Builders of assembly and handling machines need a long-stroke pneumatic parallel gripper. They pick up castings, housings and rings that vary widely in width, and don't want to change fingers between them. Some parts are held from outside, others from inside. The gripper works indoors in dust and light oil mist. Battery and paint lines also use it, so copper alloys and PTFE are barred.

We are a specialist maker and sell through dealers, who stock one version and expect to fit seals with hand tools. Users make their own fingers. These fasten to each jaw with three M6 screws in 9 mm centring sleeves, 15 mm apart, the first 12 mm from the jaw's outer end. The gripper mounts at two points 100 mm apart, with M8 screws from above or M10 from below on 12 mm sleeves. Air arrives through M5 fittings in one long side, or from below. Size 8 proximity switches report position from either side, and an accessory stroke limiter bolts to either end with four M5 screws. The user supplies the valve.

Our shop saws, mills, turns, grinds and cuts gears. Regular suppliers cover castings, profiles, sheet metal, mouldings, heat treatment, plating and standard parts.

| Need | Target or limit |
|---|---|
| Stroke | 60 mm a jaw |
| Payload, outside grip | 6 kg at 6 bar, short fingers, friction 0.1, safety 2 |
| Payload, inside grip | 4.5 kg, same conditions |
| Mean jaw speed | 190 mm/s with 0.35 kg fingers |
| Static load on a jaw | 2,500 N pulling it off; 80 N m from full grip 130 mm above the finger face |
| Centring of the part | within 0.2 mm |
| Size without fingers, any position | 200 × 120 × 90 mm |
| Mass | 5 kg |
| Air | 3 to 8 bar, filtered |
| Life to overhaul | 5 million cycles |
| Volume | 800 a year |
| Works cost | €480, for a list price near €1,500 |

---

## From six kilograms to a piston

Each jaw must press with 2 × 6 × 9.81 / (2 × 0.1) = 589 N. The inside grip needs 441 N. I assume that seals and guides leave 81% of the piston's force with short fingers. At 6 bar that asks for 589 / (0.81 × 0.6) = 1,212 mm², a bore of 39.3 mm. I take 40 mm, which gives 754 N at the piston and 611 N at the jaw. A 16 mm rod leaves 1,056 mm² for opening, so 513 N.

For the strength of pistons, rods and drivers I take 8 bar without friction: 1,005 N a piston.

Long fingers are the hard case. The part pushes back 130 mm above the finger face, while the rod pushes 52.5 mm below it. The guide carries 611 × 0.1825 = 111 N m.

## Two lanes, each the other turned round

| Choice | Taken | Alternative at the brief's limits | Why it loses |
|---|---|---|---|
| Jaws | side by side | in line: 200 mm leaves 40 mm a jaw after two strokes | edge pressure in the guide is 6.4 times as high |
| Drive | a piston for each jaw | one piston for both: 55.6 mm bore | about 96 mm high with the same walls; teeth carry the grip at every stroke |
| Synchronising | rack and pinion | pivoted lever | opens the central rib over the whole 60 mm |
| Guide | steel jaw in the body's own T-slot | bought ball rails | two more precision sets to pay for and to shield from dust |

A lane needs 102.5 mm of jaw, 12.5 mm of driver and 60 mm of travel: 175 mm in a 176 mm body. With the rubber stops at full thickness, nothing passes the ends at either end of travel. Each cylinder lies under its jaw in one half of the lane, and the driver's channel fills the other half. The axes are 52 mm apart with 7 mm from each bore to the side face, so the body is 106 mm wide. Both lanes use the same pieces.

## Holding a jaw against a long finger

The ledge bears over 101 mm of length and 2.7 + 4.55 mm of width. The 111 N m couple gives 6 × 111,500 / 101² = 66 N/mm at its end, or 9 MPa. A body lip, 6.5 mm thick, carries half. Even at the lip's edge, 33 × 5.6 / (6.5² / 6) = 26 MPa. The pull of 2,500 N at the middle finger hole gives less, about 60 N/mm at the ledge's worse end. At mid-length the pinion's pocket cuts through the root of the inner lips for 16 mm, and the cover's seat thins them to 1.5 mm for 24 mm. An open jaw's inner end bears just beside it. With its full share, a thinned lip would see 32 × 5.6 / (1.5² / 6) = 478 MPa and yield, so the cover's seat must be shallower, or the whole lips be shown to take the load. A load test must then cover that place.

Jaws are case-hardened and ground. They run in hard-anodised slots with 0.045 mm of play.

## Getting the push up to the jaw

The rod's force enters 52.5 mm below the finger face and tries to prise the driver off the jaw. Two M6 screws at 15 N m clamp about 12.5 kN each. About the joint's top that is 25,000 × 13.5 mm = 338 N m, against 1,005 × 52.5 mm = 53 N m. The driver's leg bends at only about 70 MPa, but each screw's head presses on it with 12,500 / 44 = 284 MPa, so it is heat-treated steel.

The rod floats 0.4 mm each way in the driver. Guide play therefore doesn't bend the rod, and the jaw's moments stay in the T-guide.

## Keeping the part central

The pinion has module 1 and 24 teeth, and turns 286° in a stroke. If one jaw is blocked, the teeth pass 611 N at 6 bar and 815 N at 8 bar. Over 9.7 mm of common face that is 815 / (9.7 × 0.34) = 247 MPa, so it is case-hardened. Both racks push the pinion the same way, so its axle takes 1,630 N. It is pressed into the body over 6.8 mm, and the cover catches its top after about 0.05 mm of lean. Without the cover, tilting would load the aluminium seat with 6 × 1,630 × 10.3 / (6.8² × 8) = 272 MPa, above its yield. The cover's share must be worked out, or the seat deepened, and a blocked jaw at 8 bar tested.

Each mesh has 0.05 mm of backlash, which lets the part lie 0.025 mm off centre. Other plays bring this to an estimated 0.04 mm. To save the cost of grinding teeth, finished pinions are graded and paired with their jaws.

## Air through solid metal

The end port feeds both cap chambers and closes the jaws. The middle port feeds both rod chambers. A 7.6 mm gallery in the rear lower corner takes closing air to the far end. It is drilled from both ends, and six pressed steel balls shut the drillings. Two base ports are plugged until needed.

Closing at 190 mm/s uses 2 × 1,257 × 190 = 0.48 l/s at pressure. The side orifices are 2.5 mm for closing and 2 mm for opening.

The cylinder narrows in steps: 42, 41.2, 40 and 38 mm. Each has a 30° lead-in, so seals pass the ring groove and air openings without being cut.

Without switches, two hoses are the only connections. There are no cables inside; the switches sit in side slots and sense a magnet on each piston.

## Pieces for 800 a year

| Piece | Material | Process | What it asks of the shape |
|---|---|---|---|
| Body | aluminium 6063-T6 | extruded, milled, honed, hard anodised | guides and slots run full length |
| Jaw | 16MnCr5 | milled, rack cut, hardened, ground | teeth end clear of ground faces |
| Driver | 42CrMo4 | milled, zinc plated | features reached in two set-ups |
| Piston rod | C45 | turned, induction hardened, ground, chromed | one plain running diameter |
| Piston, magnet holder, rod bush | aluminium 6061-T6 | turned | true faces cut in one chucking |
| Cylinder cap | aluminium 6061-T6 | turned, anodised | as above |
| Pinion | 16MnCr5 | turned, hobbed, hardened, ground | plain through bore |
| Pinion cover | aluminium 6061-T6 | turned, milled, anodised | round seat |
| Damping disc | NBR | die cut | flat |

Seals, acetal guide rings and liners, magnets, needle cage, axle, thrust washers, retaining rings and screws are bought. Acetal replaces the usual bronze or PTFE bearing strip.

## Building and opening it

Balls, base plugs and axle go in first. Then come the bushes, each locked by a side screw, and the pistons from opposite ends. Each jaw slides in with its driver, and the rod's screw is tightened through the channel. With both jaws open, the pinion drops in and the cover closes it. Caps and retaining rings come last.

For new seals, a dealer shuts off the supply, vents both air ports, removes the ring, the cap and the rod's screw, and draws the piston out. The bush follows once its side screw is backed out.

## Verdict on each target

| Target | Verdict |
|---|---|
| Stroke | missed by 0.2 mm before the rubber stops settle: 60 mm between them, less 0.2 mm of end play at the driver; the rod bush's nose must be 0.2 mm shorter, and the stroke tested |
| Outside payload | to be tested; 611 N gives 6.2 kg, a thin margin |
| Inside payload | to be tested; 513 N gives 5.2 kg |
| Speed, 0.35 kg fingers | to be tested, with the rubber stops and the check valves |
| 2,500 N and 80 N m | not shown; 26 MPa in the lips away from the pocket, but at it the cover's seat must be shallower or the whole lips be shown to hold, then tested |
| Centring | to be tested; 0.04 mm estimated |
| Size | met, 176 × 106 × 80.5 mm of 200 × 120 × 90 mm; squeezed stops add at most 0.6 mm an end |
| Mass | met, 4.2 kg estimated against 5 kg |
| 3 to 8 bar | to be tested for leaks and smooth travel, and with a jaw blocked at 8 bar once the axle's seat is shown to hold |
| 5 million cycles | to be tested in dust and oil mist |
| No copper alloys or PTFE | met in the listed pieces; the grease must be specified without PTFE |
| Finger, mounting, air, switch and limiter fits | met: M6 in 9 mm seats at 12, 27 and 42 mm; M8 or M10 at 100 mm, 12 mm seats; M5 ports at side and base; size 8 slots both sides; four M5 an end |
| Seals fitted with hand tools | to be tested |
| One version to stock | met; one build grips both ways |
| 800 a year | not shown; shop hours for 1,600 jaws must be worked out, and honing needs a supplier |
| Cost | not costed, and must be against €480; the profile, shared lanes, plain guides and unground teeth serve it |

These weak spots stay open:

- Guide friction grows with reach. At 130 mm about 63% of the piston's force is left, or 475 N, which holds 4.8 kg. At 3 bar the grip is half. The manual must give payload by reach.
- The guides are open and need grease; a wear test must set how often, or wipers be added.
- Only 1 mm of metal separates the closing base port's tap hole from the cap seat; both hold closing air, so a breach wouldn't leak out.

If the air fails, the gripper alone loses its grip and a 6 kg casting can fall on someone. The user supplies the valve, so the manual must call for a piloted check valve with a hand vent at each air port in use, outside the gripper. Between them they hold both grips. Buyers have yet to agree to fit them; until they are fitted, the hazard remains. The trapped air still leaks away in time, so the manual also forbids standing under a held part. At 8 bar that air pushes on a cap with 0.8 × 1,333 = 1,070 N, so the supply must be shut off and both valves vented before a retaining ring comes out. Venting drops a held part, so the part is taken out or propped first.

design.py (build123d, millimetres) builds the pieces and their assembly, and ends with product, the parts list, where each made piece names the folder of its shop programs. Its other words: bodies: what moves as one, the first standing still; joins: how the copies of a body hold; joints: a tree, each at 0 in the pose drawn; flexible: thin and springy; stops: copies that meet at the end of a range; couples: gears, screws, belts and cables; order: each copy with the way it comes from, and how far; show: about six seconds of the product at work; stands: false if it is held, hung or bolted down; mounted: what a wall, door or bench holds; yearly: how many are made in a year; spec: the ratings, loads, sizes and flows of such a product; drives: what moves each axis; tools: tool points with their payload. Part 1 of 2:

FILE: design.py
"""Long-stroke pneumatic parallel gripper: two opposed 40 mm pistons, T-guided jaws, one synchronising pinion.

The front lane is dimensioned; the rear lane is the same, turned half a turn about Z.
"""
import math

from build123d import *


# ---------------------------------------------------------------- ratings
STROKE = 60  # each jaw
PRESSURE, MAX_PRESSURE = 6, 8  # bar
EFFICIENCY = 0.81  # seals and guides, with short fingers; the guides' friction grows with the reach, and leaves 0.63 at FINGER_REACH
JAW_SPEED = 190  # mm/s, mean
JAW_STATIC_LOAD = 2500  # N
FINGER_REACH = 130  # above the finger face, where the full grip force would give the rated 80 N m on a jaw
PAYLOAD = 6  # kg, held by a friction of 0.1 with a safety of 2, at 6 bar with short fingers

# ---------------------------------------------------------------- shop sizes
PITCH = {5: 0.8, 6: 1.0, 10: 1.5}  # ISO metric coarse
DRILL_ANGLE = 140
BREAK = 0.4  # broken edges and lead-ins
SEAL_LEAD = math.tan(math.radians(30))  # slope of a lead-in that a seal passes
SLIP = 0.06  # off the diameter of what is pushed into a seat
COAT = 0.025  # what the body's hard anodising takes off a bore or slot; its fits leave room for that
CORD, CORD_DEPTH, CORD_GROOVE = 1.5, 1.2, 2  # static O-rings, squeezed 20 %

# ---------------------------------------------------------------- body
LENGTH, HEIGHT = 176, 76.5
WIDTH = 106
BODY_CHAMFER = 1
LINE_Z, LINE_DEPTH = 60, 0.3  # V-line along the port side; the rear has the same line and sensor slots
LANE_Y, AXIS_Z = 26, 28  # cylinder axes
NECK_W = 17  # T-guide
LIP_H, FOOT_H, FOOT_SLOT_W = 6.5, 15, 30.5
LIP_CHAMFER = 1.2  # under each lip; it clears the jaw's root radius, which keeps its grinding stock
LIP_Z = HEIGHT - LIP_H
FLOOR_Z = LIP_Z - FOOT_H
CHANNEL_W, CHANNEL_Z, CHANNEL_END_X, CHANNEL_R = 16.8, 19, -8, 6.5  # the driver's channel
# T-slot for size 8 proximity switches (SMT-8, SME-8)
SENSOR_OFFSET, SENSOR_MOUTH, SENSOR_CHAMFER = 10.5, 5.3, 0.5
SENSOR_W, SENSOR_DEPTH, SENSOR_LIP, SENSOR_R = 6.5, 5, 1.8, 0.8
# The cylinder narrows in steps, each behind a lead-in, so that every seal passes the ring groove and the air ways unsqueezed
CAP_BORE, BORE_LEAD = 42, 0.5  # the mouth
CAP_SEAT_D, CAP_SEAT_X = 41.2, 83.2  # the closing air enters here
BORE, BORE_X = 40, 75.4  # honed
BUSH_D, BUSH_X, BORE_FLOOR_X = 38, -3, -13.5
# Groove for DIN 472 42 x 1.75. Its shoulder is half as wide as the standard's for full load, and bears 4 MPa of shear at 8 bar
RING_GROOVE_D, RING_GROOVE_W, RING_X = 44.5, 1.85, 84.2
# Mounting face: M8 screws from above or M10 from below, on ZBH-12 centring sleeves
MOUNT_X, MOUNT_CBORE_D = 50, 15
MOUNT_CBORE, MOUNT_M, MOUNT_THREAD, MOUNT_SEAT_D, MOUNT_SEAT = 16.5, 10, 18, 12, 2.6
# End faces: tapped holes for the stroke limiter, as (y, z)
LIMITER_HOLES = [(-46, 53), (0, 53), (46, 53), (0, 16)]
LIMITER_THREAD, LIMITER_DEPTH = 8, 10.5

# ---------------------------------------------------------------- air ways
M5, M5_MOUTH = 5, 5.3  # M5 ports for standard push-in fittings, and the body's other small threads
PORT_Z, OPEN_X, CLOSE_X = 46.5, 0, 77.5
PORT_THREAD, PORT_DEPTH, ORIFICE_DEPTH = 6, 8, 23
OPEN_ORIFICE, CLOSE_ORIFICE, CLOSE_ORIFICE_SHIFT = 2, 2.5, 0.7
CROSS_Z = 5.5
WINDOW_D, WINDOW_W = 25, 3  # a slot cutter's bite opens each cap seat to the drilling under it
# One gallery takes the closing air to the far end. It is drilled from both ends, is as wide as drills of that reach must be,
# and lies in the rear corner, where the drillings from the rear can meet it
GALLERY_Y, GALLERY_Z, GALLERY_DEPTH = 44, 7, LENGTH / 2 + 1
BALL, BALL_LEAD = 4, 0.35
BIG_BALL, GALLERY_BALL = 6, 8
BALL_GRIP, BALL_UNDER, BALL_REAM = 0.1, 0.3, 0.3  # interference, depth under the face, reaming stock
# Depths of the drillings: the crossing under the front cap is met from both sides
CROSS_FRONT, CROSS_REAR, CROSS_SHORT, CROSS_ROD = 42, 65, 28, 60
# Second pair of M5 ports in the base, each shut by a screw and sealing washer that are sunk in the mounting face
BASE_PORTS = [(OPEN_X, 0), (-CLOSE_X, -7)]  # opening and closing, as seen from below
PLUG_SEAT_D, PLUG_SEAT, PLUG_THREAD, PLUG_DEPTH, PLUG_L = 11, 4, 8.5, 10.5, 8
GASKET_D, GASKET_BORE, GASKET_T = 10, 5.3, 1
LOCK_X, LOCK_UNDER = -10, 0.2  # set screw of the rod bush
LOCK_L, LOCK_THREAD, LOCK_DEPTH = 10, 10, 12

# ---------------------------------------------------------------- jaw and driver
JAW_L, JAW_PROUD, JAW_INSET, JAW_CHAMFER = 102.5, 4, 0.2, 0.75
JAW_FOOT_W, JAW_ROOT_R, GUIDE_PLAY = 30, 0.8, 0.045 + COAT
JAW_TOP_Z = HEIGHT + JAW_PROUD
JAW_X = LENGTH / 2 - JAW_INSET - JAW_L  # inner end, open
JAW_NECK_W = NECK_W - GUIDE_PLAY
JAW_LEDGE = JAW_TOP_Z - LIP_Z + GUIDE_PLAY / 2  # below the finger face
JAW_H = JAW_TOP_Z - FLOOR_Z - GUIDE_PLAY / 2
# Finger face: M6 under seats for ZBH-9 centring sleeves
FINGER_FIRST, FINGER_PITCH, FINGER_COUNT, FINGER_SEAT_D, FINGER_MOUTH = 12, 15, 3, 9, 9.3
FINGER_SEAT, FINGER_THREAD, FINGER_DEPTH = 2.1, 14, 17
FINGER_XS = [JAW_L - FINGER_FIRST - k * FINGER_PITCH for k in range(FINGER_COUNT)]
DRIVER_T, DRIVER_W = 12.5, 16.4
DRIVER_H, DRIVER_HEAD, DRIVER_LEG_DROP, DRIVER_LEG_W = 60.5, 22, 25, 15.4  # the leg is relieved where it runs in the channel
M6, M6_MOUTH, M6_CLEAR, M6_CBORE_D, M6_L = 6, 6.6, 6.6, 11, 16  # ISO 4762 M6 x 16
M6_THREAD, M6_DEPTH, DRIVER_CBORE = 14, 17, 6.4
# Two screws keep 50 MPa at the joint's lower edge at 8 bar, even when they have bedded in; two pins between them locate and clock the driver
JAW_SCREW_DROPS, ROD_DROP = (7.5, 19.5), JAW_TOP_Z - AXIS_Z  # below the finger face
PIN_DROP, PIN_YS = sum(JAW_SCREW_DROPS) / 2, (-5.2, 5.2)
PIN_D, PIN_L, PIN_WALL, PIN_HOLE = 3, 8, 0.6, 4.5  # ISO 8752
# The rod floats in the driver, so that the T-guide alone carries the jaw's moments: its screw clamps a washer on a stub, and leaves the driver free
ROD_FLOAT, ROD_END_PLAY = 0.4, 0.2  # each way across the rod, and along it
STUB_D, FLAT_AF, ROD_SCREW_L = 9, 11, 12  # the flats keep the rod from turning
ROD_WASHER_D, ROD_WASHER_BORE, ROD_WASHER_T = 12, 6.4, 1.6  # ISO 7089 M6
DRIVER_SLOT, ROD_CBORE_D, ROD_CBORE = 2.3, 13, 7.8
DRIVER_SLOT_W, STUB_HOLE = FLAT_AF + 2 * ROD_FLOAT, STUB_D + 2 * ROD_FLOAT
STUB_L = DRIVER_T - DRIVER_SLOT - ROD_CBORE + ROD_END_PLAY

# ---------------------------------------------------------------- rack and pinion
MODULE, TEETH, PRESSURE_ANGLE = 1, 24, 20
BACKLASH = 0.05  # of one mesh in all; pinions are graded over pins and paired with their jaws
THINNING = BACKLASH / 2  # off the teeth of the rack, and off those of the pinion
PITCH_R, TOOTH_PITCH = MODULE * TEETH / 2, MODULE * math.pi
RACK_CHAMFER = 2.6  # deeper than the teeth, so that they end clear of the ledge and the sole that slide in the guide
RACK_GAPS, RACK_LEAD = 26, 3  # gaps in all, and between the pinion and the jaw's inner end
RACK_X = -JAW_X - RACK_LEAD * TOOTH_PITCH  # first gap, from the jaw's inner end
PINION_H, PINION_D = 12, MODULE * (TEETH + 2)
POCKET_D, POCKET_Z = PINION_D + 1, 56
NEEDLE_D, NEEDLE_H, NEEDLE_PLAY = 11, 10, 0.01  # K 8 x 11 x 10 in the pinion's H5 bore; the needles' grade sets the play
AXLE_D, AXLE_L, AXLE_SEAT, AXLE_REAMED, AXLE_DRILL = 8, 26, 8, 7.4, 7.8  # ground to h5 as the needles' raceway
PRESS = 0.03  # in the axle's seat, which stays bare
WASHER_D, WASHER_T, END_PLAY = 21, 1, 0.3  # AS 0821
PINION_Z = POCKET_Z + WASHER_T
COVER_D, COVER_T, COVER_BOSS_D, COVER_AXLE_D, COVER_BORE = 32, 5, 20, AXLE_D + SLIP / 2, 4.3
COVER_H = HEIGHT - (PINION_Z + PINION_H + WASHER_T + END_PLAY)
COVER_PIN_X, COVER_PIN_D, COVER_PIN_DEPTH = 10.5, 3, 3  # for the pin tool
COVER_SCREW_X, COVER_SCREW_L, COVER_CBORE_D, COVER_CBORE = 19.5, 10, 10, 3
COVER_THREAD, COVER_DEPTH = 14.5, 17

# ---------------------------------------------------------------- piston and rod
PISTON_X = 64.5  # face toward the rod, open
PISTON_D, PISTON_H, PISTON_CBORE, PISTON_SEAT = 39.5, 11, 2.5, 4.5
BAND_Z, BAND_GROOVE_W, BAND_ROOT_D, BAND_W = 5.8, 4, 37, 3.9  # guide ring
SEAL_Z, SEAL_GROOVE_W, SEAL_ROOT_D, SEAL_W, SEAL_D = 1.2, 3.5, 31, 3.25, 41.2  # piston seal
HOLDER_D, HOLDER_H, HOLDER_FLANGE = 39, 4, 1.3
MAGNET_D, MAGNET_BORE, MAGNET_H = 38.5, 30, 2.5
DAMPER_D, DAMPER_BORE, DAMPER_T, DAMPER_RECESS_D, DAMPER_RECESS = 26, 15.4, 2, 27, 1.2
HOLDER_X, HOLDER_HUB_D = PISTON_X - HOLDER_H, MAGNET_BORE - 0.2
ROD, ROD_D = 16, 15.94  # nominal, and as ground; the chrome adds 0.03, which gives 16 f8
SPIGOT_D, SPIGOT_L, SPIGOT_R = 10, 7, 0.6
ROD_NECK_D, FLAT_L = 14.6, 2.5  # the flats lie on a neck that passes the rod seal's lip without touching it
ROD_LEAD = (ROD_D - ROD_NECK_D) / 2 / SEAL_LEAD
ROD_X = JAW_X - DRIVER_SLOT
ROD_L = HOLDER_X + DAMPER_RECESS - ROD_X  # between the shoulders

# ---------------------------------------------------------------- rod bush and cap
BUSH_L = HOLDER_X + DAMPER_RECESS - DAMPER_T - STROKE - BORE_FLOOR_X  # its nose ends the closing stroke
BUSH_LAND, NOSE_D, BUSH_RING_Z = BUSH_X - BORE_FLOOR_X, 30, 7.1
LOCK_GROOVE_W = 5.2
LOCK_ROOT_D = 2 * (WIDTH / 2 - LANE_Y - LOCK_UNDER - LOCK_L)
# From the outside in: wiper, rod seal, and the liner, which so runs in clean grease
ROD_SEAL_D, ROD_SEAL_H, ROD_SEAL_Z, ROD_SEAL_GROOVE_W, WIPER_H, BUSH_LIP_D = 22, 4, 2.3, 4.5, 1.4, 19
LINER_D, LINER_WALL, LINER_L = 19, 1.48, 3.9  # split and loose in its groove, it leaves the chromed rod 0.07 of play
LINER_Z, LINER_GROOVE_W, BUSH_THROAT = 8, 4, 16.5
BUSH_RING, CAP_RING = 35.5, 38.5  # bores of their O-rings
CAP_T, CAP_RING_Z = 5, 2.2
CAP_RIM = RING_X - CAP_SEAT_X + (COAT + SLIP) / 2 / SEAL_LEAD  # the cone behind the rim lies on the seat's lead-in
CAP_CONE = (CAP_BORE - CAP_SEAT_D) / 2 / SEAL_LEAD
CAP_NOSE = RING_X - CAP_T - (PISTON_X + PISTON_H + DAMPER_T)  # its nose ends the opening stroke
CAP_SPIGOT, CAP_POCKET_D, CAP_POCKET, CAP_DISH_D, CAP_DISH = 1.2, 12, 4, 24, 1.5
BARB_D, BARB_LAND = 16.6, 0.35  # the spigot widens toward its tip, and so keeps the damping disc
CLIP_T, CLIP_BACK, CLIP_TIP, CLIP_LUG, CLIP_EYE, CLIP_GAP = 1.75, 4.1, 2.1, 5.9, 2.5, 50  # DIN 472 42 x 1.75

PISTON_FORCE = round(PRESSURE / 10 * math.pi * BORE**2 / 4)  # 754 N
CLOSING_FORCE = round(EFFICIENCY * PISTON_FORCE)  # 611 N a jaw; opening, on the ring face, gives 513 N

UP = (Align.CENTER, Align.CENTER, Align.MIN)
DOWN = (Align.CENTER, Align.CENTER, Align.MAX)
TOP = Plane.XY.offset(HEIGHT)
BASE = Plane((0, 0, 0), x_dir=(1, 0, 0), z_dir=(0, 0, -1))
FRONT = Plane.XZ.offset(WIDTH / 2)
REAR = Plane((0, WIDTH / 2, 0), x_dir=(-1, 0, 0), z_dir=(0, 1, 0))
END = Plane.YZ.offset(LENGTH / 2)
GALLERY_MOUTHS = [Pos(way * LENGTH / 2, GALLERY_Y, GALLERY_Z) * Rot(0, 90 * way, 0) for way in (1, -1)]


# ================================================================ shared features
def core(thread):
    """Tap drill of a coarse thread."""
    return thread - PITCH[thread]


def point(d):
    """Height of a drill's point."""
    return d / 2 / math.tan(math.radians(DRILL_ANGLE / 2))


def half_section(outline):
    """The sketch to revolve about Z, from corners given as (diameter, z)."""
    with BuildSketch(Plane.XZ) as sketch:
        with BuildLine():
            Polyline([(d / 2, z) for d, z in outline], close=True)
        make_face()
    return sketch.sketch


def hole(*steps, mouth, flat=False):
    """A stepped hole down from z = 0, steps as (diameter, depth); countersunk to mouth, and ending in the drill's point."""
    top = -(mouth - steps[0][0]) / 2
    outline = [(0, 0), (mouth, 0)] if top else [(0, 0)]
    for d, depth in steps:
        outline += [(d, top), (d, -depth)]
        top = -depth
    with BuildPart() as tool:
        revolve(half_section([*outline, (0, top if flat else top - point(steps[-1][0]))]), Axis.Z)
    return tool.part


def tapped(thread, length, depth, mouth=M5_MOUTH, flat=False):
    return hole((thread, length), (core(thread), depth), mouth=mouth, flat=flat)


def ball_seat(ball):
    """Reamed mouth of a drilling that a pressed ball shuts: diameter, and depth of the step on which the ball stops."""
    return ball - BALL_GRIP, BALL_UNDER + (ball + math.sqrt(ball**2 - way_d(ball) ** 2)) / 2


def way_d(ball):
    """The drilling behind a ball."""
    return ball - BALL_GRIP - BALL_REAM


def drilling(ball, depth):
    return hole(ball_seat(ball), (way_d(ball), depth), mouth=ball + 2 * BALL_LEAD)


def ring(outer, inner, z, height):
    """Half-section of a plain ring or groove."""
    return half_section([(inner, z), (outer, z), (outer, z + height), (inner, z + height)])


def rims(part, d, *levels):
    """The circular edges of that diameter at those heights."""
    return [e for e in part.edges().filter_by(GeomType.CIRCLE) if abs(2 * e.radius - d) < 1e-3 and any(abs(e.arc_center.Z - z) < 1e-3 for z in levels)]


def mirrored(half):
    """A closed outline from its right half."""
    return [*half, *[(-u, v) for u, v in reversed(half)]]


def guide_outline():
    """T-guide about its lane's middle, as (y, z), from the floor's right corner round to its left."""
    neck, foot = NECK_W / 2, FOOT_SLOT_W / 2
    return mirrored([(foot, FLOOR_Z), (foot, LIP_Z), (neck + LIP_CHAMFER, LIP_Z), (neck, LIP_Z + LIP_CHAMFER), (neck, HEIGHT - BREAK), (neck + BREAK, HEIGHT)])


def sensor_outline():
    """Sensor slot about its middle, as (across, out of the side face), from one floor corner round to the other."""
    mouth, room = SENSOR_MOUTH / 2, SENSOR_W / 2
    return mirrored([(room, -SENSOR_DEPTH), (room, -SENSOR_LIP), (mouth, -SENSOR_LIP), (mouth, -SENSOR_CHAMFER), (mouth + SENSOR_CHAMFER, 0)])


def jaw_outline():
    """The jaw's T-section as (y, z), z = 0 on the finger face; the root radii are added to it."""
    neck, foot = JAW_NECK_W / 2, JAW_FOOT_W / 2

    def half(c):
        return [(foot - c, -JAW_H), (foot, c - JAW_H), (foot, -JAW_LEDGE - c), (foot - c, -JAW_LEDGE), (neck, -JAW_LEDGE), (neck, -JAW_CHAMFER), (neck - JAW_CHAMFER, 0)]

    return [*half(RACK_CHAMFER), *[(-y, z) for y, z in reversed(half(JAW_CHAMFER))]]


def driver_outline():
    """The driver as (y, z), z = 0 on its top."""
    head, leg, c = DRIVER_W / 2, DRIVER_LEG_W / 2, JAW_CHAMFER
    return mirrored([(leg - c, -DRIVER_H), (leg, c - DRIVER_H), (leg, -DRIVER_LEG_DROP), (head, -DRIVER_HEAD), (head, -c), (head - c, 0)])


def sensor_slot():
    with BuildSketch() as slot:
        Polygon(*sensor_outline(), align=None)
        fillet(slot.vertices().group_by(Axis.Y)[0], SENSOR_R)
    return slot.sketch


def bore_steps():
    """Mouth, cap seat, bore and bush seat, each as (diameter before anodising, width of its lead-in, depth at which that begins)."""
    return [(d + COAT, lead, LENGTH / 2 - x) for d, lead, x in (
        (CAP_BORE, BORE_LEAD, LENGTH / 2), (CAP_SEAT_D, (CAP_BORE - CAP_SEAT_D) / 2, CAP_SEAT_X), (BORE, (CAP_SEAT_D - BORE) / 2, BORE_X), (BUSH_D, BORE_LEAD, BUSH_X))]


def cylinder_bore():
    """The stepped cylinder with its ring groove and window, down from the end face."""
    floor = LENGTH / 2 - BORE_FLOOR_X
    with BuildPart() as tool:
        steps = bore_steps()
        for (d, lead, top), bottom in zip(steps, [*(step[2] for step in steps[1:]), floor]):
            revolve(half_section([(0, -top), (d + 2 * lead, -top), (d, -top - lead / SEAL_LEAD), (d, -bottom), (0, -bottom)]), Axis.Z)
        revolve(ring(RING_GROOVE_D, BORE, RING_X - LENGTH / 2, RING_GROOVE_W), Axis.Z)
        with Locations((0, CROSS_Z + WINDOW_D / 2 - AXIS_Z, CLOSE_X - LENGTH / 2)):
            Cylinder(WINDOW_D / 2, WINDOW_W)
    return tool.part


# ================================================================ made pieces
def make_body():
    """Extruded housing. Origin: middle of the base."""
    with BuildPart() as envelope:
        with BuildSketch(Plane.YZ) as outline:
            Rectangle(WIDTH, HEIGHT, align=(Align.CENTER, Align.MIN))
            chamfer(outline.vertices(), BODY_CHAMFER)
        extrude(amount=LENGTH / 2, both=True)
        chamfer(envelope.faces().filter_by(Axis.X).edges(), BODY_CHAMFER)

    with BuildPart() as body:
        # Profile: two T-guides, two sensor slots a side
        with BuildSketch(Plane.YZ):
            Rectangle(WIDTH, HEIGHT, align=(Align.CENTER, Align.MIN))
            with Locations((-LANE_Y, 0), (LANE_Y, 0)):
                Polygon(*guide_outline(), align=None, mode=Mode.SUBTRACT)
            with Locations((0, AXIS_Z - SENSOR_OFFSET), (0, AXIS_Z + SENSOR_OFFSET)), PolarLocations(WIDTH / 2, 2):
                add(sensor_slot(), rotation=-90, mode=Mode.SUBTRACT)
        extrude(amount=LENGTH / 2, both=True)

        # Driver channels, each open to one end
        with BuildSketch(Plane.XY.offset(CHANNEL_Z)):
            with PolarLocations(0, 2), Locations((CHANNEL_END_X, -LANE_Y)):
                RectangleRounded(LENGTH, CHANNEL_W, CHANNEL_R, align=(Align.MAX, Align.CENTER))
        extrude(amount=FLOOR_Z - CHANNEL_Z, mode=Mode.SUBTRACT)

        # Lead-ins at the ends, and the larger chamfer round the outside
        ends = body.faces().filter_by(Axis.X).group_by(Axis.X)
        chamfer(ends[0].edges() + ends[-1].edges(), BREAK)
        add(envelope.part, mode=Mode.INTERSECT)

        # V-lines run the whole length
        with BuildSketch(Plane.YZ):
            with Locations((-WIDTH / 2, LINE_Z), (WIDTH / 2, LINE_Z)):
                RegularPolygon(LINE_DEPTH, 4)
        extrude(amount=LENGTH / 2, both=True, mode=Mode.SUBTRACT)

        # What both lanes have
        with PolarLocations(0, 2):
            with Locations(END):
                with Locations((-LANE_Y, AXIS_Z)):
                    add(cylinder_bore(), mode=Mode.SUBTRACT)
                with Locations(*LIMITER_HOLES):
                    add(tapped(M5, LIMITER_THREAD, LIMITER_DEPTH), mode=Mode.SUBTRACT)
            with Locations(FRONT), Locations((LOCK_X, AXIS_Z)):
                add(tapped(M5, LOCK_THREAD, LOCK_DEPTH), mode=Mode.SUBTRACT)
            with Locations(TOP), Locations((MOUNT_X, 0)):
                add(hole((MOUNT_CBORE_D, MOUNT_CBORE), (core(MOUNT_M), HEIGHT), mouth=MOUNT_CBORE_D + BREAK), mode=Mode.SUBTRACT)
            with Locations(BASE), Locations((MOUNT_X, 0)):
                add(hole((MOUNT_SEAT_D + COAT, MOUNT_SEAT), (MOUNT_M, MOUNT_THREAD), mouth=MOUNT_SEAT_D + BREAK, flat=True), mode=Mode.SUBTRACT)

        # Gallery, from both ends
        with Locations(*GALLERY_MOUTHS):
            add(drilling(GALLERY_BALL, GALLERY_DEPTH), mode=Mode.SUBTRACT)

        # Side ports, each with its orifice into the crown of the front bore
        with Locations(FRONT):
            with Locations((OPEN_X, PORT_Z), (CLOSE_X, PORT_Z)):
                add(tapped(M5, PORT_THREAD, PORT_DEPTH, flat=True), mode=Mode.SUBTRACT)
            with Locations((OPEN_X, PORT_Z)):
                add(hole((OPEN_ORIFICE, ORIFICE_DEPTH), mouth=OPEN_ORIFICE), mode=Mode.SUBTRACT)
            with Locations((CLOSE_X - CLOSE_ORIFICE_SHIFT, PORT_Z)):
                add(hole((CLOSE_ORIFICE, ORIFICE_DEPTH), mouth=CLOSE_ORIFICE), mode=Mode.SUBTRACT)
            with Locations((CLOSE_X, CROSS_Z)):
                add(drilling(BALL, CROSS_FRONT), mode=Mode.SUBTRACT)

        # From the rear: the crossing's other half, the rear cap's feed, and the way between the rod chambers
        with Locations(REAR):
            with Locations((-CLOSE_X, CROSS_Z)):
                add(drilling(BIG_BALL, CROSS_REAR), mode=Mode.SUBTRACT)
            with Locations((CLOSE_X, CROSS_Z)):
                add(drilling(BALL, CROSS_SHORT), mode=Mode.SUBTRACT)
            with Locations((OPEN_X, AXIS_Z)):
                add(drilling(BIG_BALL, CROSS_ROD), mode=Mode.SUBTRACT)

        # Base ports: opening into the way between the rod chambers, closing into the rear cap chamber
        with Locations(BASE), Locations(*BASE_PORTS):
            add(hole((PLUG_SEAT_D, PLUG_SEAT), mouth=PLUG_SEAT_D + BREAK, flat=True), mode=Mode.SUBTRACT)
        with Locations(BASE.offset(-PLUG_SEAT)):
            with Locations(BASE_PORTS[0]):
                add(tapped(M5, PLUG_THREAD, AXIS_Z - PLUG_SEAT), mode=Mode.SUBTRACT)
            with Locations(BASE_PORTS[1]):
                add(hole((M5, PLUG_THREAD), (core(M5), PLUG_DEPTH), mouth=M5_MOUTH, flat=True), mode=Mode.SUBTRACT)
                add(hole((CLOSE_ORIFICE, ORIFICE_DEPTH - PLUG_SEAT), mouth=CLOSE_ORIFICE), mode=Mode.SUBTRACT)

        # Pinion pocket, axle seat and cover screw
        with Locations(TOP):
            add(hole((COVER_D + COAT, COVER_T), (POCKET_D, HEIGHT - POCKET_Z), mouth=COVER_D + BREAK, flat=True), mode=Mode.SUBTRACT)
            with Locations((0, 0, POCKET_Z - HEIGHT)):
                add(hole((AXLE_D - PRESS, AXLE_REAMED), (AXLE_DRILL, AXLE_SEAT), mouth=AXLE_D + 2 * BREAK, flat=True), mode=Mode.SUBTRACT)
            with Locations((COVER_SCREW_X, 0)):
                add(hole((COVER_CBORE_D, COVER_CBORE), (M5, COVER_THREAD), (core(M5), COVER_DEPTH), mouth=COVER_CBORE_D), mode=Mode.SUBTRACT)
    return body.part


def make_jaw():
    """T-section slide with its rack toward +Y. Origin: middle of the finger face's inner end."""
    flank = math.tan(math.radians(PRESSURE_ANGLE))
    gap = (TOOTH_PITCH / 2 + THINNING) / 2
    with BuildPart() as jaw:
        with BuildSketch(Plane.YZ) as section:
            Polygon(*jaw_outline(), align=None)
            fillet([v for v in section.vertices() if abs(v.Y + JAW_LEDGE) < 1e-6 and abs(v.X) < NECK_W / 2], JAW_ROOT_R)
        extrude(amount=JAW_L)
        chamfer(jaw.faces().filter_by(Axis.X).edges(), JAW_CHAMFER)

        with BuildSketch():  # rack
            with Locations(*[(RACK_X + k * TOOTH_PITCH, LANE_Y - PITCH_R) for k in range(RACK_GAPS)]):
                Polygon(*mirrored([(gap + y * flank, y) for y in (-1.25 * MODULE, 1.25 * MODULE)]), align=None)
        extrude(amount=-JAW_H, mode=Mode.SUBTRACT)

        with Locations(*[(x, 0) for x in FINGER_XS]):
            add(hole((FINGER_SEAT_D, FINGER_SEAT), (M6, FINGER_THREAD), (core(M6), FINGER_DEPTH), mouth=FINGER_MOUTH), mode=Mode.SUBTRACT)
        with Locations(Plane.ZY):  # inner end
            with Locations(*[(-drop, 0) for drop in JAW_SCREW_DROPS]):
                add(tapped(M6, M6_THREAD, M6_DEPTH, M6_MOUTH), mode=Mode.SUBTRACT)
            with Locations(*[(-PIN_DROP, y) for y in PIN_YS]):
                add(hole((PIN_D, PIN_HOLE), mouth=PIN_D + 2 * BREAK), mode=Mode.SUBTRACT)
    return jaw.part


def make_driver():
    """Carries the rod's force up to the jaw. Origin: top of the face that meets the jaw."""
    with BuildPart() as driver:
        with BuildSketch(Plane.YZ):
            Polygon(*driver_outline(), align=None)
        extrude(amount=-DRIVER_T)
        chamfer(driver.faces().filter_by(Axis.X).edges(), JAW_CHAMFER)
        with Locations((0, 0, -ROD_DROP)):  # takes the rod's flats
            Box(2 * DRIVER_SLOT, DRIVER_W, DRIVER_SLOT_W, mode=Mode.SUBTRACT)
        with Locations(Plane.ZY.offset(DRIVER_T)):
            with Locations(*[(-drop, 0) for drop in JAW_SCREW_DROPS]):
                add(hole((M6_CBORE_D, DRIVER_CBORE), (M6_CLEAR, DRIVER_T), mouth=M6_CBORE_D + BREAK), mode=Mode.SUBTRACT)
            with Locations((-ROD_DROP, 0)):
                add(hole((ROD_CBORE_D, ROD_CBORE), mouth=ROD_CBORE_D + BREAK, flat=True), mode=Mode.SUBTRACT)
        with Locations(Plane.YZ.offset(-DRIVER_SLOT)), Locations((0, -ROD_DROP)):
            add(hole((STUB_HOLE, DRIVER_T), mouth=STUB_HOLE + 2 * BREAK), mode=Mode.SUBTRACT)
        with Locations(Plane.YZ), Locations(*[(y, -PIN_DROP) for y in PIN_YS]):
            add(hole((PIN_D, PIN_HOLE), mouth=PIN_D + 2 * BREAK), mode=Mode.SUBTRACT)
    return driver.part


def make_piston_rod():
    """Origin: the shoulder that pushes the driver; the stub is at -Z, the spigot for the piston at +Z."""
    spigot, end = SPIGOT_D - SLIP, ROD_L + SPIGOT_L
    with BuildPart() as rod:
        revolve(half_section([(0, -STUB_L), (STUB_D - BREAK, -STUB_L), (STUB_D, BREAK / 2 - STUB_L), (STUB_D, 0), (ROD_NECK_D - 2 * BREAK, 0), (ROD_NECK_D, BREAK),
                              (ROD_NECK_D, FLAT_L), (ROD_D, FLAT_L + ROD_LEAD), (ROD_D, ROD_L - BREAK), (ROD_D - 2 * BREAK, ROD_L), (spigot, ROD_L),
                              (spigot, end - BREAK / SEAL_LEAD), (spigot - 2 * BREAK, end), (0, end)]), Axis.Z)
        fillet(rims(rod, spigot, ROD_L), SPIGOT_R)
        fillet(rims(rod, STUB_D, 0), BREAK)
        with PolarLocations(FLAT_AF / 2, 2):
            Box(ROD, ROD, FLAT_L, align=(Align.MIN, Align.CENTER, Align.MIN), mode=Mode.SUBTRACT)
        with Locations(BASE.offset(STUB_L), Plane.XY.offset(end)):
            add(tapped(M6, M6_THREAD, M6_DEPTH, M6_MOUTH), mode=Mode.SUBTRACT)
    return rod.part


def make_piston():
    """Origin: the face toward the rod."""
    with BuildPart() as piston:
        Cylinder(PISTON_D / 2, PISTON_H, align=UP)
        chamfer(piston.edges().filter_by(GeomType.CIRCLE), BREAK)
        revolve(ring(PISTON_D, BAND_ROOT_D, BAND_Z, BAND_GROOVE_W), Axis.Z, mode=Mode.SUBTRACT)
        revolve(ring(PISTON_D, SEAL_ROOT_D, SEAL_Z, SEAL_GROOVE_W), Axis.Z, mode=Mode.SUBTRACT)
        with Locations(BASE):  # O-ring's room, seat for the spigot, screw hole
            room = SPIGOT_D + 2 * CORD_DEPTH
            add(hole((room, CORD_GROOVE), (SPIGOT_D, PISTON_SEAT), (M6_CLEAR, PISTON_H), mouth=room + BREAK), mode=Mode.SUBTRACT)
        with Locations((0, 0, PISTON_H)):
            add(hole((M6_CBORE_D, PISTON_CBORE), mouth=M6_CBORE_D + BREAK, flat=True), mode=Mode.SUBTRACT)
    return piston.part


def make_magnet_holder():
    """Traps the magnet against the piston and seats the closing damper. Origin: the face toward the rod bush."""
    with BuildPart() as holder:
        Cylinder(HOLDER_D / 2, HOLDER_FLANGE, align=UP)
        Cylinder(HOLDER_HUB_D / 2, HOLDER_H, align=UP)
        Cylinder(DAMPER_RECESS_D / 2, DAMPER_RECESS, align=UP, mode=Mode.SUBTRACT)
        Cylinder(SPIGOT_D / 2, HOLDER_H, align=UP, mode=Mode.SUBTRACT)
        chamfer(rims(holder, HOLDER_D, 0) + rims(holder, HOLDER_HUB_D, HOLDER_H), BREAK)
        chamfer(rims(holder, SPIGOT_D, DAMPER_RECESS), SPIGOT_R)
    return holder.part


def make_rod_bush():
    """Closes the rod chamber. Origin: the face on the bore's floor."""
    d = BUSH_D - SLIP
    with BuildPart() as bush:
        Cylinder(d / 2, BUSH_LAND, align=UP)
        Cylinder(NOSE_D / 2, BUSH_L, align=UP)
        revolve(ring(d, LOCK_ROOT_D, LOCK_X - BORE_FLOOR_X - LOCK_GROOVE_W / 2, LOCK_GROOVE_W), Axis.Z, mode=Mode.SUBTRACT)
        revolve(ring(d, BUSH_D - 2 * CORD_DEPTH, BUSH_RING_Z, CORD_GROOVE), Axis.Z, mode=Mode.SUBTRACT)
        with Locations(BASE):
            add(hole((BUSH_LIP_D, ROD_SEAL_Z), (BUSH_THROAT, BUSH_L), mouth=BUSH_LIP_D + 2 * BREAK), mode=Mode.SUBTRACT)
        revolve(ring(ROD_SEAL_D, ROD, ROD_SEAL_Z, ROD_SEAL_GROOVE_W), Axis.Z, mode=Mode.SUBTRACT)
        revolve(ring(LINER_D, ROD, LINER_Z, LINER_GROOVE_W), Axis.Z, mode=Mode.SUBTRACT)
        chamfer(rims(bush, d, 0, BUSH_LAND) + rims(bush, NOSE_D, BUSH_L) + rims(bush, BUSH_THROAT, BUSH_L), BREAK)
    return bush.part


def make_cylinder_cap():
    """Origin: the outer face, against the retaining ring; the nose points to +Z."""
    rim, d, nose = CAP_BORE - SLIP, CAP_SEAT_D - SLIP, CAP_T + CAP_NOSE
    tip = nose + CAP_SPIGOT
    with BuildPart() as cap:
        revolve(half_section([(0, 0), (rim, 0), (rim, CAP_RIM), (d, CAP_RIM + CAP_CONE), (d, CAP_T), (0, CAP_T)]), Axis.Z)
        Cylinder(NOSE_D / 2, nose, align=UP)
        revolve(half_section([(0, nose), (DAMPER_BORE, nose), (BARB_D, tip - BARB_LAND), (BARB_D, tip), (0, tip)]), Axis.Z)
        chamfer(rims(cap, rim, 0) + rims(cap, d, CAP_T) + rims(cap, BARB_D, tip), BREAK / 2)
        chamfer(rims(cap, NOSE_D, nose), BREAK)
        revolve(ring(d, CAP_SEAT_D - 2 * CORD_DEPTH, CAP_RING_Z, CORD_GROOVE), Axis.Z, mode=Mode.SUBTRACT)
        with Locations((0, 0, tip)):  # room for the piston screw's head
            Cylinder(CAP_POCKET_D / 2, CAP_POCKET, align=DOWN, mode=Mode.SUBTRACT)
        with Locations(BASE):
            add(hole((CAP_DISH_D, CAP_DISH), mouth=CAP_DISH_D + 2 * BREAK, flat=True), mode=Mode.SUBTRACT)
    return cap.part


def make_damping_disc():
    with BuildPart() as disc:
        with BuildSketch():
            Circle(DAMPER_D / 2)
            Circle(DAMPER_BORE / 2, mode=Mode.SUBTRACT)
        extrude(amount=DAMPER_T)
    return disc.part


def tooth_gap():
    """One involute gap of the pinion, about +X."""
    alpha = math.radians(PRESSURE_ANGLE)
    base, root, beyond = PITCH_R * math.cos(alpha), PITCH_R - 1.25 * MODULE, PINION_D / 2 + 0.2

    def flank(r):
        roll = math.acos(base / r)
        angle = (TOOTH_PITCH / 2 + THINNING) / (2 * PITCH_R) + math.tan(roll) - roll - math.tan(alpha) + alpha
        return r * math.cos(angle), r * math.sin(angle)

    side = [flank(base + (beyond - base) * (k / 6) ** 1.5) for k in range(7)]
    foot = tuple(v * root / base for v in side[0])
    with BuildSketch() as gap:
        with BuildLine():
            Polyline((root, 0), foot, side[0])
            Spline(side)
            Line(side[-1], (side[-1][0], 0))
            mirror(about=Plane.XZ)
        make_face()
    return gap.sketch


def make_pinion():
    """Origin: middle of the lower face; a tooth points to each rack."""
    with BuildPart() as pinion:
        Cylinder(PINION_D / 2, PINION_H, align=UP)
        Cylinder(NEEDLE_D / 2, PINION_H, align=UP, mode=Mode.SUBTRACT)
        chamfer(pinion.edges().filter_by(GeomType.CIRCLE), BREAK)
        with BuildSketch():
            with PolarLocations(0, TEETH, start_angle=90 + 180 / TEETH):
                add(tooth_gap())
        extrude(amount=PINION_H, mode=Mode.SUBTRACT)
    return pinion.part


def make_pinion_cover():
    """Carries the top of the axle. Origin: middle of the top face."""
    d = COVER_D - SLIP
    with BuildPart() as cover:
        Cylinder(d / 2, COVER_T, align=DOWN)
        Cylinder(COVER_BOSS_D / 2, COVER_H, align=DOWN)
        chamfer(rims(cover, d, 0, -COVER_T), BREAK)
        with Locations(BASE.offset(COVER_H)):
            add(hole((COVER_AXLE_D, COVER_BORE), mouth=AXLE_D + 2 * BREAK, flat=True), mode=Mode.SUBTRACT)
        with PolarLocations(COVER_PIN_X, 2):
            add(hole((COVER_PIN_D, COVER_PIN_DEPTH), mouth=COVER_PIN_D + BREAK), mode=Mode.SUBTRACT)
        with Locations((COVER_SCREW_X, 0)):  # the screw's head lies in this scallop, and holds and clocks the cover
            Cylinder(COVER_CBORE_D / 2, COVER_CBORE, align=DOWN, mode=Mode.SUBTRACT)
    return cover.part


# ================================================================ bought pieces
def make_ring(outer, inner, height):
    with BuildPart() as part:
        revolve(ring(outer, inner, 0, height), Axis.Z)
    return part.part


def make_o_ring(bore):
    with BuildPart() as part:
        Torus((bore + CORD) / 2, CORD / 2)
    return part.part


def make_piston_seal():
    """Double-acting pneumatic seal: a broad foot and a narrow running bead."""
    bead = 2.2
    with BuildPart() as seal:
        with BuildSketch(Plane.XZ):
            with Locations(((SEAL_ROOT_D + SEAL_W) / 2 - 0.1, 0)):
                Circle(SEAL_W / 2)
            with Locations(((SEAL_D - bead) / 2, 0)):
                Circle(bead / 2)
        revolve(axis=Axis.Z)
    return seal.part


def make_rod_seal():
    """U-cup with its lips toward +Z, and a wiper lip that stands out from its heel."""
    flare, lip, web, wiper = 0.7, 1.8, 1.8, 1.2
    inner, outer = ROD - flare, ROD_SEAL_D + flare
    with BuildPart() as seal:
        revolve(half_section([(ROD, 0), (inner, -WIPER_H), (inner + wiper, -WIPER_H), (BUSH_LIP_D - BREAK, 0), (ROD_SEAL_D, 0), (outer, ROD_SEAL_H), (outer - lip, ROD_SEAL_H),
                              ((ROD + ROD_SEAL_D) / 2, web), (inner + lip, ROD_SEAL_H), (inner, ROD_SEAL_H)]), Axis.Z)
    return seal.part


def make_split_ring(outer, inner, height):
    """Guide ring of a piston or rod, as fitted."""
    with BuildPart() as band:
        revolve(ring(outer, inner, 0, height), Axis.Z)
        Box(outer, 1, 2 * height, align=(Align.MIN, Align.CENTER, Align.CENTER), mode=Mode.SUBTRACT)
    return band.part


def make_retaining_ring():
    """DIN 472 as fitted, its gap toward +X."""
    r, shift = RING_GROOVE_D / 2, (CLIP_BACK - CLIP_TIP) / 2
    eye_r = r - CLIP_LUG / 2 - 0.4
    with BuildPart() as clip:
        with BuildSketch():
            Circle(r)
            with Locations((shift, 0)):
                Circle(r - CLIP_BACK + shift, mode=Mode.SUBTRACT)
            with BuildLine():
                Polyline((0, 0), *[Vector(2 * r, 0).rotate(Axis.Z, way * CLIP_GAP / 2) for way in (-1, 1)], close=True)
            make_face(mode=Mode.SUBTRACT)
            with PolarLocations(eye_r, 2, -CLIP_GAP / 2, CLIP_GAP, endpoint=True):
                Circle(CLIP_LUG / 2)
                Circle(CLIP_EYE / 2, mode=Mode.SUBTRACT)
        extrude(amount=CLIP_T)
    return clip.part


def socket(across_flats, z):
    with BuildSketch(Plane.XY.offset(z)) as sketch:
        RegularPolygon(across_flats / 2, 6, major_radius=False)
    return sketch.sketch


def make_cap_screw(length):
    """ISO 4762 M6."""
    with BuildPart() as screw:
        Cylinder(5, M6, align=UP)
        Cylinder(M6 / 2, length, align=DOWN)
        chamfer(rims(screw, 10, M6) + rims(screw, M6, -length), 0.6)
        extrude(socket(5, M6), amount=-3.3, mode=Mode.SUBTRACT)
    return screw.part


def make_button_screw(length):
    """ISO 7380 M5."""
    with BuildPart() as screw:
        with BuildSketch(Plane.XZ):
            with BuildLine():
                Polyline((1.9, 2.75), (0, 2.75), (0, -length), (1.9, -length), (M5 / 2, 0.6 - length), (M5 / 2, 0), (4.75, 0), (4.75, 0.4))
                RadiusArc((4.75, 0.4), (1.9, 2.75), -5)
            make_face()
        revolve(axis=Axis.Z)
        extrude(socket(3, 2.75), amount=-1.65, mode=Mode.SUBTRACT)
    return screw.part


def make_set_screw():
    """ISO 4026 M5."""
    with BuildPart() as screw:
        Cylinder(M5 / 2, LOCK_L, align=DOWN)
        chamfer(rims(screw, M5, 0, -LOCK_L), 0.55)
        extrude(socket(2.5, 0), amount=-3, mode=Mode.SUBTRACT)
    return screw.part


def make_ball(d):
    with BuildPart() as ball:
        Sphere(d / 2)
    return ball.part


def make_axle():
    with BuildPart() as axle:
        Cylinder(AXLE_D / 2, AXLE_L, align=UP)
        chamfer(axle.edges().filter_by(GeomType.CIRCLE), 0.8)
    return axle.part


def make_spring_pin():
    """ISO 8752 as fitted."""
    with BuildPart() as pin:
        revolve(ring(PIN_D + PRESS, PIN_D - 2 * PIN_WALL, -PIN_L / 2, PIN_L), Axis.Z)
        chamfer(rims(pin, PIN_D + PRESS, -PIN_L / 2, PIN_L / 2), 0.3)
        Box(PIN_D, 0.5, PIN_L, align=(Align.MIN, Align.CENTER, Align.CENTER), mode=Mode.SUBTRACT)
    return pin.part


# ================================================================ assembly
LANES = [Pos(0, -LANE_Y, 0), Rot(0, 0, 180) * Pos(0, -LANE_Y, 0)]


def in_lanes(x, spots=((0, AXIS_Z),), way=1):
    """Places in each lane, spots as (y, z), for a round piece whose Z points to the cap (way = 1) or to the channel (-1)."""
    return [lane * Pos(x, y, z) * Rot(0, 90 * way, 0) for lane in LANES for y, z in spots]


def sunk(face, u, v, depth):
    return face.location * Pos(u, v, -depth)

if __name__ == "__main__":
    jaw, driver, rod, piston, holder = make_jaw(), make_driver(), make_piston_rod(), make_piston(), make_magnet_holder()
    bush, cap, damper = make_rod_bush(), make_cylinder_cap(), make_damping_disc()
    screw, pin, clip = make_cap_screw(M6_L), make_spring_pin(), make_retaining_ring()
    rod_screw, rod_washer = make_cap_screw(ROD_SCREW_L), make_ring(ROD_WASHER_D, ROD_WASHER_BORE, ROD_WASHER_T)
    band, liner = make_split_ring(BORE - SLIP, BAND_ROOT_D, BAND_W), make_split_ring(LINER_D, LINER_D - 2 * LINER_WALL, LINER_L)
    piston_seal, rod_seal = make_piston_seal(), make_rod_seal()
    piston_ring, bush_ring, cap_ring = make_o_ring(SPIGOT_D), make_o_ring(BUSH_RING), make_o_ring(CAP_RING)
    magnet = make_ring(MAGNET_D, MAGNET_BORE, MAGNET_H)
    washer, needles = make_ring(WASHER_D, AXLE_D + 0.1, WASHER_T), make_ring(NEEDLE_D, AXLE_D + NEEDLE_PLAY, NEEDLE_H)
    lock, ball, big_ball, gallery_ball = make_set_screw(), make_ball(BALL), make_ball(BIG_BALL), make_ball(GALLERY_BALL)
    plug, gasket = make_button_screw(PLUG_L), make_ring(GASKET_D, GASKET_BORE, GASKET_T)
    halves = [Rot(0, 0, 0), Rot(0, 0, 180)]
    screw_seat, stub_end = JAW_X - DRIVER_T + DRIVER_CBORE, ROD_X - STUB_L
    ball_depth, big_ball_depth = BALL / 2 + BALL_UNDER, BIG_BALL / 2 + BALL_UNDER

    assembly = Compound(children=[
        Pos(0, 0, 0) * make_body(),  # Body-1
        *[lane * Pos(JAW_X, 0, JAW_TOP_Z) * jaw for lane in LANES],  # Jaw
        *[lane * Pos(JAW_X, 0, JAW_TOP_Z) * driver for lane in LANES],  # Driver
        *[at * pin for at in in_lanes(JAW_X, [(y, JAW_TOP_Z - PIN_DROP) for y in PIN_YS])],  # Spring pin
        *[at * screw for at in in_lanes(screw_seat, [(0, JAW_TOP_Z - drop) for drop in JAW_SCREW_DROPS], -1)],  # Jaw screw
        *[at * rod_washer for at in in_lanes(stub_end, way=-1)],  # Rod washer
        *[at * rod_screw for at in in_lanes(stub_end - ROD_WASHER_T, way=-1)],  # Rod screw
        *[at * rod for at in in_lanes(ROD_X)],  # Piston rod
        *[at * holder for at in in_lanes(HOLDER_X)],  # Magnet holder
        *[at * magnet for at in in_lanes(HOLDER_X + HOLDER_FLANGE)],  # Magnet
        *[at * piston for at in in_lanes(PISTON_X)],  # Piston
        *[at * band for at in in_lanes(PISTON_X + BAND_Z + (BAND_GROOVE_W - BAND_W) / 2)],  # Guide ring
        *[at * piston_seal for at in in_lanes(PISTON_X + SEAL_Z + SEAL_GROOVE_W / 2)],  # Piston seal
        *[at * piston_ring for at in in_lanes(PISTON_X + CORD_GROOVE / 2)],  # Piston O-ring
        *[at * screw for at in in_lanes(PISTON_X + PISTON_H - PISTON_CBORE)],  # Piston screw
        *[at * damper for at in in_lanes(HOLDER_X + DAMPER_RECESS - DAMPER_T) + in_lanes(PISTON_X + PISTON_H)],  # Damping disc
        *[at * bush for at in in_lanes(BORE_FLOOR_X)],  # Rod bush
        *[at * liner for at in in_lanes(BORE_FLOOR_X + LINER_Z)],  # Rod liner
        *[at * rod_seal for at in in_lanes(BORE_FLOOR_X + ROD_SEAL_Z)],  # Rod seal
        *[at * bush_ring for at in in_lanes(BORE_FLOOR_X + BUSH_RING_Z + CORD_GROOVE / 2)],  # Bush O-ring
        *[half * sunk(FRONT, LOCK_X, AXIS_Z, LOCK_UNDER) * lock for half in halves],  # Set screw
        *[at * cap for at in in_lanes(RING_X, way=-1)],  # Cylinder cap
        *[at * cap_ring for at in in_lanes(RING_X - CAP_RING_Z - CORD_GROOVE / 2)],  # Cap O-ring
        *[at * clip for at in in_lanes(RING_X)],  # Retaining ring
        Pos(0, 0, POCKET_Z - AXLE_SEAT) * make_axle(),  # Axle-1
        *[Pos(0, 0, z) * washer for z in (POCKET_Z, PINION_Z + PINION_H + END_PLAY)],  # Thrust washer
        Pos(0, 0, PINION_Z) * make_pinion(),  # Pinion-1
        Pos(0, 0, PINION_Z + (PINION_H - NEEDLE_H) / 2) * needles,  # Needle bush-1
        Pos(0, 0, HEIGHT) * make_pinion_cover(),  # Pinion cover-1
        Pos(COVER_SCREW_X, 0, HEIGHT - COVER_CBORE) * make_button_screw(COVER_SCREW_L),  # Cover screw-1
        *[sunk(BASE, *at, PLUG_SEAT) * gasket for at in BASE_PORTS],  # Sealing washer
        *[sunk(BASE, *at, PLUG_SEAT - GASKET_T) * plug for at in BASE_PORTS],  # Port plug
        *[half * sunk(FRONT, CLOSE_X, CROSS_Z, ball_depth) * ball for half in halves],  # Ball plug
        *[sunk(REAR, x, z, big_ball_depth) * big_ball for x, z in ((-CLOSE_X, CROSS_Z), (OPEN_X, AXIS_Z))],  # Large ball plug
        *[mouth * Pos(0, 0, -GALLERY_BALL / 2 - BALL_UNDER) * gallery_ball for mouth in GALLERY_MOUTHS],  # Gallery plug
    ])


# ================================================================ product
def pair(name, n):
    """The two copies of a piece that lane n has."""
    return [f"{name}-{2 * n - 1}", f"{name}-{2 * n}"]


def slide(n):
    """All that moves with the jaw of lane n."""
    single = ("Jaw", "Driver", "Rod washer", "Rod screw", "Piston rod", "Magnet holder", "Magnet", "Piston", "Guide ring", "Piston seal", "Piston O-ring", "Piston screw", "Damping disc")
    return [*[f"{name}-{n}" for name in single], *pair("Spring pin", n), *pair("Jaw screw", n)]


def put(copies, way, travel):
    return {"put": copies.split(", "), "from": way, "travel": travel}


def cylinder_steps(n, s):
    """Lane n, whose cap lies toward s along X: bush, piston, then the jaw from the other end."""
    cap_end, channel_end = [s, 0, 0], [-s, 0, 0]
    return [
        {"group": f"bush {n}", "steps": [{"put": [f"Rod bush-{n}"]}, put(f"Rod liner-{n}", cap_end, 15), put(f"Rod seal-{n}", channel_end, 15), put(f"Bush O-ring-{n}", cap_end, 15)]},
        put(f"@bush {n}", cap_end, 115),
        put(f"Set screw-{n}", [0, -s, 0], 15),
        {"group": f"piston head {n}", "steps": [{"put": [f"Piston-{n}"]}, put(f"Piston seal-{n}", channel_end, 15), put(f"Guide ring-{n}", cap_end, 15), put(f"Piston O-ring-{n}", channel_end, 15)]},
        {"group": f"piston {n}", "steps": [{"put": [f"Piston rod-{n}"]}, put(f"Damping disc-{n}", cap_end, 15), put(f"Magnet holder-{n}", cap_end, 15), put(f"Magnet-{n}", cap_end, 15),
                                           put(f"@piston head {n}", cap_end, 15), put(f"Piston screw-{n}", cap_end, 25)]},
        put(f"@piston {n}", cap_end, 115),
        {"group": f"jaw {n}", "steps": [{"put": [f"Jaw-{n}"]}, put(", ".join(pair("Spring pin", n)), channel_end, 15), put(f"Driver-{n}", channel_end, 15),
                                        put(", ".join(pair("Jaw screw", n)), channel_end, 25)]},
        put(f"@jaw {n}", channel_end, 185),
        put(f"Rod washer-{n}", channel_end, 90),
        put(f"Rod screw-{n}", channel_end, 90),
    ]


def cap_steps(n, s):
    return [
        {"group": f"cap {n}", "steps": [{"put": [f"Cylinder cap-{n}"]}, put(f"Cap O-ring-{n}", [-s, 0, 0], 15), put(f"Damping disc-{n + 2}", [-s, 0, 0], 10)]},
        put(f"@cap {n}", [s, 0, 0], 20),
        put(f"Retaining ring-{n}", [s, 0, 0], 10),
    ]


SIDES = [(1, 1, "front"), (2, -1, "rear")]  # lane, the way to its cap, name
ABOVE, BELOW = [0, 0, 1], [0, 0, -1]
FINGER_POINT = [JAW_X + FINGER_XS[1], -LANE_Y, JAW_TOP_Z]
RACK_RATIO = 360 / (TEETH * TOOTH_PITCH)  # degrees of the pinion for each mm of a jaw

product = {
    "name": "Long-stroke pneumatic parallel gripper, size 40, 60 mm a jaw",
    "yearly": 800,
    "pieces": {
        "Body": {"folder": "body", "material": "aluminium 6063-T6", "finish": "aluminium"},
        "Jaw": {"folder": "jaw", "material": "case-hardening steel 16MnCr5", "finish": "blackened steel"},
        "Driver": {"folder": "driver", "material": "alloy steel 42CrMo4", "finish": "zinc steel"},
        "Piston rod": {"folder": "piston_rod", "material": "steel C45", "finish": "chrome"},
        "Piston": {"folder": "piston", "material": "aluminium 6061-T6", "finish": "aluminium"},
        "Magnet holder": {"folder": "magnet_holder", "material": "aluminium 6061-T6", "finish": "aluminium"},
        "Rod bush": {"folder": "rod_bush", "material": "aluminium 6061-T6", "finish": "aluminium"},
        "Cylinder cap": {"folder": "cylinder_cap", "material": "aluminium 6061-T6", "finish": "aluminium"},
        "Damping disc": {"folder": "damping_disc", "material": "rubber NBR", "finish": "black rubber"},
        "Pinion": {"folder": "pinion", "material": "case-hardening steel 16MnCr5", "finish": "steel"},
        "Pinion cover": {"folder": "pinion_cover", "material": "aluminium 6061-T6", "finish": "aluminium"},
        "Jaw screw": {"bought": f"ISO4762 M6x{M6_L}"},  # class 12.9, 15 N m
        "Rod screw": {"bought": f"ISO4762 M6x{ROD_SCREW_L}"},  # 8 N m
        "Rod washer": {"bought": "ISO7089 M6"},  # 300 HV
        "Piston screw": {"bought": f"ISO4762 M6x{M6_L}"},  # 6 N m, as its head bears on aluminium
        "Cover screw": {"bought": f"ISO7380 M5x{COVER_SCREW_L}", "finish": "zinc steel"},
        "Set screw": {"bought": f"ISO4026 M5x{LOCK_L}", "finish": "zinc steel"},
        "Port plug": {"bought": f"ISO7380 M5x{PLUG_L}", "finish": "zinc steel"},
        "Sealing washer": {"bought": "NYLON M5"},
        "Ball plug": {"bought": f"BALL {BALL}"},
        "Large ball plug": {"bought": f"BALL {BIG_BALL}"},
        "Gallery plug": {"bought": f"BALL {GALLERY_BALL}"},
        "Piston O-ring": {"bought": "ORING 10x1.5", "material": "rubber NBR"},
        "Bush O-ring": {"bought": f"ORING {BUSH_RING}x{CORD}", "material": "rubber NBR"},
        "Cap O-ring": {"bought": f"ORING {CAP_RING}x{CORD}", "material": "rubber NBR"},
        "Piston seal": {"bought": "pneumatic piston seal NBR 40 x 31 x 3.25", "material": "rubber NBR", "finish": "black rubber", "grams": 1.6},
        "Rod seal": {"bought": "pneumatic rod seal with wiper lip, polyurethane U-cup 16 x 22 x 4", "material": "TPU", "finish": "#2f6fb0 plastic", "grams": 0.7},
        "Guide ring": {"bought": "split piston guide ring POM 40 x 37 x 3.9", "material": "acetal (POM)", "finish": "white plastic", "grams": 1, "flexible": True},
        "Rod liner": {"bought": "split rod guide ring POM 16 x 19 x 3.9", "material": "acetal (POM)", "finish": "white plastic", "grams": 0.4, "flexible": True},
        "Magnet": {"bought": "bonded ferrite ring magnet 38.5 x 30 x 2.5", "material": "ferrite", "finish": "#3a2f2a plastic", "grams": 4.2},
        "Retaining ring": {"bought": "retaining ring (circlip) DIN 472 42 x 1.75", "material": "spring steel", "finish": "blackened steel", "grams": 5.4, "flexible": True},
        "Spring pin": {"bought": "slotted spring pin ISO 8752 3 x 8", "material": "spring steel", "finish": "blackened steel", "grams": 0.3},
        "Axle": {"bought": "hardened and ground bearing pin 8 h5 x 26, 60 HRC", "material": "bearing steel 100Cr6", "finish": "steel", "grams": 10},
        "Needle bush": {"bought": "needle roller and cage bearing K 8 x 11 x 10", "material": "bearing steel 100Cr6", "finish": "steel", "grams": 1.8},
